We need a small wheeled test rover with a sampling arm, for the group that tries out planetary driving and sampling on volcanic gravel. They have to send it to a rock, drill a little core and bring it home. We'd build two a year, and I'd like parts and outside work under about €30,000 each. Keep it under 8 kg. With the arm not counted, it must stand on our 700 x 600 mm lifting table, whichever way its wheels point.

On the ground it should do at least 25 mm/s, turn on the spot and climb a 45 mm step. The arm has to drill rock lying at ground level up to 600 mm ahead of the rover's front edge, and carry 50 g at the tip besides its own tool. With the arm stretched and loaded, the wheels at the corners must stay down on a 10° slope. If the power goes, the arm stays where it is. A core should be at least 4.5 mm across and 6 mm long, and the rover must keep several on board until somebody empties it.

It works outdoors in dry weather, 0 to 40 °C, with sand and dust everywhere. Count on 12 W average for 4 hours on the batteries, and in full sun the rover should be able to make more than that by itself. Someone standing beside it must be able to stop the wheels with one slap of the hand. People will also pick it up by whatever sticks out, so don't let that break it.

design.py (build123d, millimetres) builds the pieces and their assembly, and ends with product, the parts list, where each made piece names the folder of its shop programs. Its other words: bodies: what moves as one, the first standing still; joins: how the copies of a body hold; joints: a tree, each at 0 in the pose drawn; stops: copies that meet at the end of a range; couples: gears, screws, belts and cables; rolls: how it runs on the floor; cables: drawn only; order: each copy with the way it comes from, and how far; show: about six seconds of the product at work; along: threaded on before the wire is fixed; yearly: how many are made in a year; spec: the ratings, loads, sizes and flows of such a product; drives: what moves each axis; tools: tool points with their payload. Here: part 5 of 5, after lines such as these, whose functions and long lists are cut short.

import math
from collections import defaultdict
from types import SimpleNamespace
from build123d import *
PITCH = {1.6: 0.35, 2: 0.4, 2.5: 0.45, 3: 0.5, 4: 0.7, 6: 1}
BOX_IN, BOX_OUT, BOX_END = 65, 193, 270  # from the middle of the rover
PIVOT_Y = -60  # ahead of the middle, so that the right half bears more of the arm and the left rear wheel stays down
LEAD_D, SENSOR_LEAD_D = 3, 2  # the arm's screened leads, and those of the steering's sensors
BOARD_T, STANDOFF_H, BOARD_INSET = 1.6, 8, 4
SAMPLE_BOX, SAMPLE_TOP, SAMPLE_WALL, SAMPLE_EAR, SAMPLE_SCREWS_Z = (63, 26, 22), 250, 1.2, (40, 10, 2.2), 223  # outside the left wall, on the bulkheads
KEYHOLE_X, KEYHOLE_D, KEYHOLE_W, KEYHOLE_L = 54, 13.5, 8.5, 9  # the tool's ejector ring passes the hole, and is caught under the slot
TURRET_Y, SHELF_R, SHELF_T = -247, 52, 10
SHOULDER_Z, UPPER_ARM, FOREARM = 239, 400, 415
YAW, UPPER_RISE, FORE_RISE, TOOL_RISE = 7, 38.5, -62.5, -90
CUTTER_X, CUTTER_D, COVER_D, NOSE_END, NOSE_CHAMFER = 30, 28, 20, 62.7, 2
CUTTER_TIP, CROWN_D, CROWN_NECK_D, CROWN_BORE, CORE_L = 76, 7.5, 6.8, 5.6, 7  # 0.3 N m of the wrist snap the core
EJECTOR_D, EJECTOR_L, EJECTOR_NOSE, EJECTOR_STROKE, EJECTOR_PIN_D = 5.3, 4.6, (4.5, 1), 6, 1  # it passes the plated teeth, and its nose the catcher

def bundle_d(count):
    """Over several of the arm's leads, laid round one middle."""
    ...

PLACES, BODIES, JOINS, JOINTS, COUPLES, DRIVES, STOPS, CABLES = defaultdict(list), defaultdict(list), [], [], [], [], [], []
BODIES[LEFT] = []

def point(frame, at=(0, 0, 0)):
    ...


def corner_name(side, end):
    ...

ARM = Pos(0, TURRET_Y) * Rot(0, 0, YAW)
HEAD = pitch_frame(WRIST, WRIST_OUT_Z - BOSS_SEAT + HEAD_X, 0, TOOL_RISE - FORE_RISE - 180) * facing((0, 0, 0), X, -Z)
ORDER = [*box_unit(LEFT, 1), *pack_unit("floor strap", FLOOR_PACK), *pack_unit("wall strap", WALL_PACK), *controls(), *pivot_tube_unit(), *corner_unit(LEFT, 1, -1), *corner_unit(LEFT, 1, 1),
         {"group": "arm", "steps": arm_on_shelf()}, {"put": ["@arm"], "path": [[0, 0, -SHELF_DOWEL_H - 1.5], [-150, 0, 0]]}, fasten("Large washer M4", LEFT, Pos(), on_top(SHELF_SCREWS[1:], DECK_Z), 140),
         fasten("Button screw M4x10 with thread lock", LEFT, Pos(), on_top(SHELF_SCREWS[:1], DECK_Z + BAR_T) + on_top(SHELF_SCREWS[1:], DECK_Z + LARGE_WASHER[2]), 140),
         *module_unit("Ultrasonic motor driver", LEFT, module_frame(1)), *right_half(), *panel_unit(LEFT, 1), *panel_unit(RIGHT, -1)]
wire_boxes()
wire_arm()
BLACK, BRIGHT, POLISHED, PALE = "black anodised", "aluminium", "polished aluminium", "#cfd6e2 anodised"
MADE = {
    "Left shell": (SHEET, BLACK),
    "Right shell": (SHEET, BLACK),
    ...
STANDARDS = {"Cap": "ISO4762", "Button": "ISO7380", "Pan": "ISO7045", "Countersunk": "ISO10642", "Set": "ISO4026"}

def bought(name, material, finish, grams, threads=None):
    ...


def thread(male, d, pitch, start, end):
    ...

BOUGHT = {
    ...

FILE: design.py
    "Stop pin 4x10": bought("hardened dowel pin 4 m6 x 10, steel, ISO 8734", "hardened steel, 60 HRC", "ground steel", 0.98),
    "Standoff": bought("hexagon standoff M3 x 8, female-female, 5.5 across flats, aluminium", "aluminium", "aluminium", 0.45, thread(False, 3, PITCH[3], 0, STANDOFF_H)),
    "Blind rivet": bought("blind rivet 3 x 6, dome, aluminium, grip 1.5 to 3.5, black", "aluminium AlMg3.5", BLACK, 0.25) | {"set": True},
    "Spring pin": bought("slotted spring pin ISO 8752 3 x 20, heavy duty, 6.32 kN", "spring steel", "oiled spring steel", 0.7) | {"flexible": True},
    "Ejector pin": bought("slotted spring pin ISO 8752 1 x 12, stainless", "stainless spring steel", "stainless steel", 0.05) | {"flexible": True},
    "Circlip": bought("shaft circlip DIN 471 20 x 1.2, groove 19 x 1.3", "spring steel", "blackened spring steel", 1.3) | {"flexible": True},
    **{name: bought(f"slit rubber grommet for a 12 mm hole, 12 x {bore:g}, 0.8 mm panel", "rubber", "black rubber", grams) | {"flexible": True}  # grommets are folded to pass their holes
       for name, bore, grams in (("Grommet", LEAD_D, 0.8), ("Small grommet", SENSOR_LEAD_D, 0.8), ("Harness grommet", bundle_d(4), 0.65))},
    "Cable sleeve": bought("neoprene cable sleeve 5 x 3, cut to 3.5 and slit", "rubber", "black rubber", 0.06),
    **{f"Sleeve for {n} leads": bought(f"neoprene cable sleeve 10 x {bundle_d(n):g}, cut to 3.5 and slit", "rubber", "black rubber", 0.2) for n in (2, 3, 4)},
    "Cable tie": bought("cable tie 2.5 x 100, nylon, 80 N, black, UV-stabilised", "pa66", "black plastic", 0.3) | {"flexible": True},
    "Battery pad": bought("self-adhesive foam tape 20 x 2, cut to 50", "foam", "black rubber", 0.3),
    **{name: {"bought": f"{STANDARDS[name.split()[0]]} {name.split()[2]}", "finish": "blackened steel" if name.startswith(("Button", "Pan")) else "zinc steel"}  # cap screws are class 12.9
       for name in PLACES if name.split()[0] in STANDARDS},
}
PIECES = {name: {"folder": name.lower().replace(" ", "_"), "material": material, "finish": finish} for name, (material, finish) in MADE.items()} | BOUGHT
PIECES["Core catcher"]["flexible"] = True
WHEELS = [drive["joint"] for drive in DRIVES if drive["joint"].endswith("wheel")]
STEERED = {(side, end): f"{corner_name(side, end)} steering" for side in (-1, 1) for end in (-1, 1)}
ROCK_AT, ROCK_TOP, CATCH_PLAY = (-150, -740), 9, 0.6  # CATCH_PLAY: from the cutter's nose down to the sample box
KEYHOLE_AT, SLOT_AT = ((BOX_OUT + KEYHOLE_X, PIVOT_Y + s * KEYHOLE_L / 2) for s in (1, -1))


def reach(x, y, nose_z):
    """The arm's angles that hold the cutter plumb over a place, turned toward the turret."""
    aside = (ARM.inverse() * HEAD).position.X
    ahead = math.sqrt(x**2 + (y - TURRET_Y) ** 2 - aside**2)
    out, up = ahead + CUTTER_X, nose_z + NOSE_END - SHOULDER_Z
    span = math.hypot(out, up)
    upper = math.atan2(up, out) + math.acos((UPPER_ARM**2 + span**2 - FOREARM**2) / (2 * UPPER_ARM * span))
    fore = math.atan2(up - UPPER_ARM * math.sin(upper), out - UPPER_ARM * math.cos(upper))
    yaw, upper, fore = map(math.degrees, (math.atan2(y - TURRET_Y, x) + math.atan2(ahead, aside), upper, fore))
    angles = {"turret": yaw - YAW, "shoulder": upper - UPPER_RISE, "elbow": fore - upper - FORE_RISE + UPPER_RISE, "wrist pitch": FORE_RISE - fore, "tool roll": 90}
    return {joint: round(angle, 2) for joint, angle in angles.items()}


ON_ROCK, ON_BOX = ROCK_TOP + CUTTER_TIP - NOSE_END, SAMPLE_TOP + CATCH_PLAY
DRILLED = reach(*ROCK_AT, ON_ROCK - CORE_L)

product = {
    "name": "Five-wheeled planetary rover with sampling arm",
    "yearly": 2,
    "pieces": PIECES,
    "bodies": dict(BODIES),
    "joins": JOINS,
    "joints": JOINTS,
    "stops": STOPS,
    "couples": COUPLES,
    "drives": DRIVES,
    "rolls": {"along": [0, -1, 0], "wheels": [[wheel, next(name for name in BODIES[wheel] if name.startswith("Tyre"))] for wheel in WHEELS]},
    "tools": [{"on": "Cutter crown-1", "at": point(HEAD, (CUTTER_X, 0, CUTTER_TIP)), "payload_kg": 0.05}],
    "cables": CABLES,
    "order": ORDER,
    "show": [
        {"move": {"roll": 160, "shoulder": 25, "elbow": 10}, "seconds": 1},
        {"move": {name: 45 * side * end for (side, end), name in STEERED.items()} | reach(*ROCK_AT, ON_ROCK) | {"cutter": 720}, "seconds": 1.2},
        {"move": DRILLED | {"cutter": 2160, "ejector": EJECTOR_STROKE}, "seconds": 0.7, "steady": True},
        {"move": {"wrist pitch": DRILLED["wrist pitch"] + 2}, "seconds": 0.2},
        {"move": reach(*KEYHOLE_AT, ON_BOX + 60) | {name: 0 for name in STEERED.values()}, "seconds": 1.4},
        {"move": reach(*KEYHOLE_AT, ON_BOX + 20), "seconds": 0.2},
        {"move": reach(*KEYHOLE_AT, ON_BOX), "seconds": 0.2},
        {"move": reach(*SLOT_AT, ON_BOX), "seconds": 0.2},
        {"move": reach(*SLOT_AT, ON_BOX + EJECTOR_STROKE + CATCH_PLAY) | {"ejector": 0}, "seconds": 0.3},
        {"move": reach(*KEYHOLE_AT, ON_BOX + EJECTOR_STROKE), "seconds": 0.2},
        {"move": reach(*KEYHOLE_AT, ON_BOX + 30), "seconds": 0.2},
        {"move": {"roll": 0, "shoulder": 0, "elbow": 0, "wrist pitch": 0, "tool roll": 0, "turret": 0}, "seconds": 1.4},
    ],
    "spec": {"grams": 6200, "volts": 12, "watts": 12, "run_hours": 4, "use": "outdoor"},
}
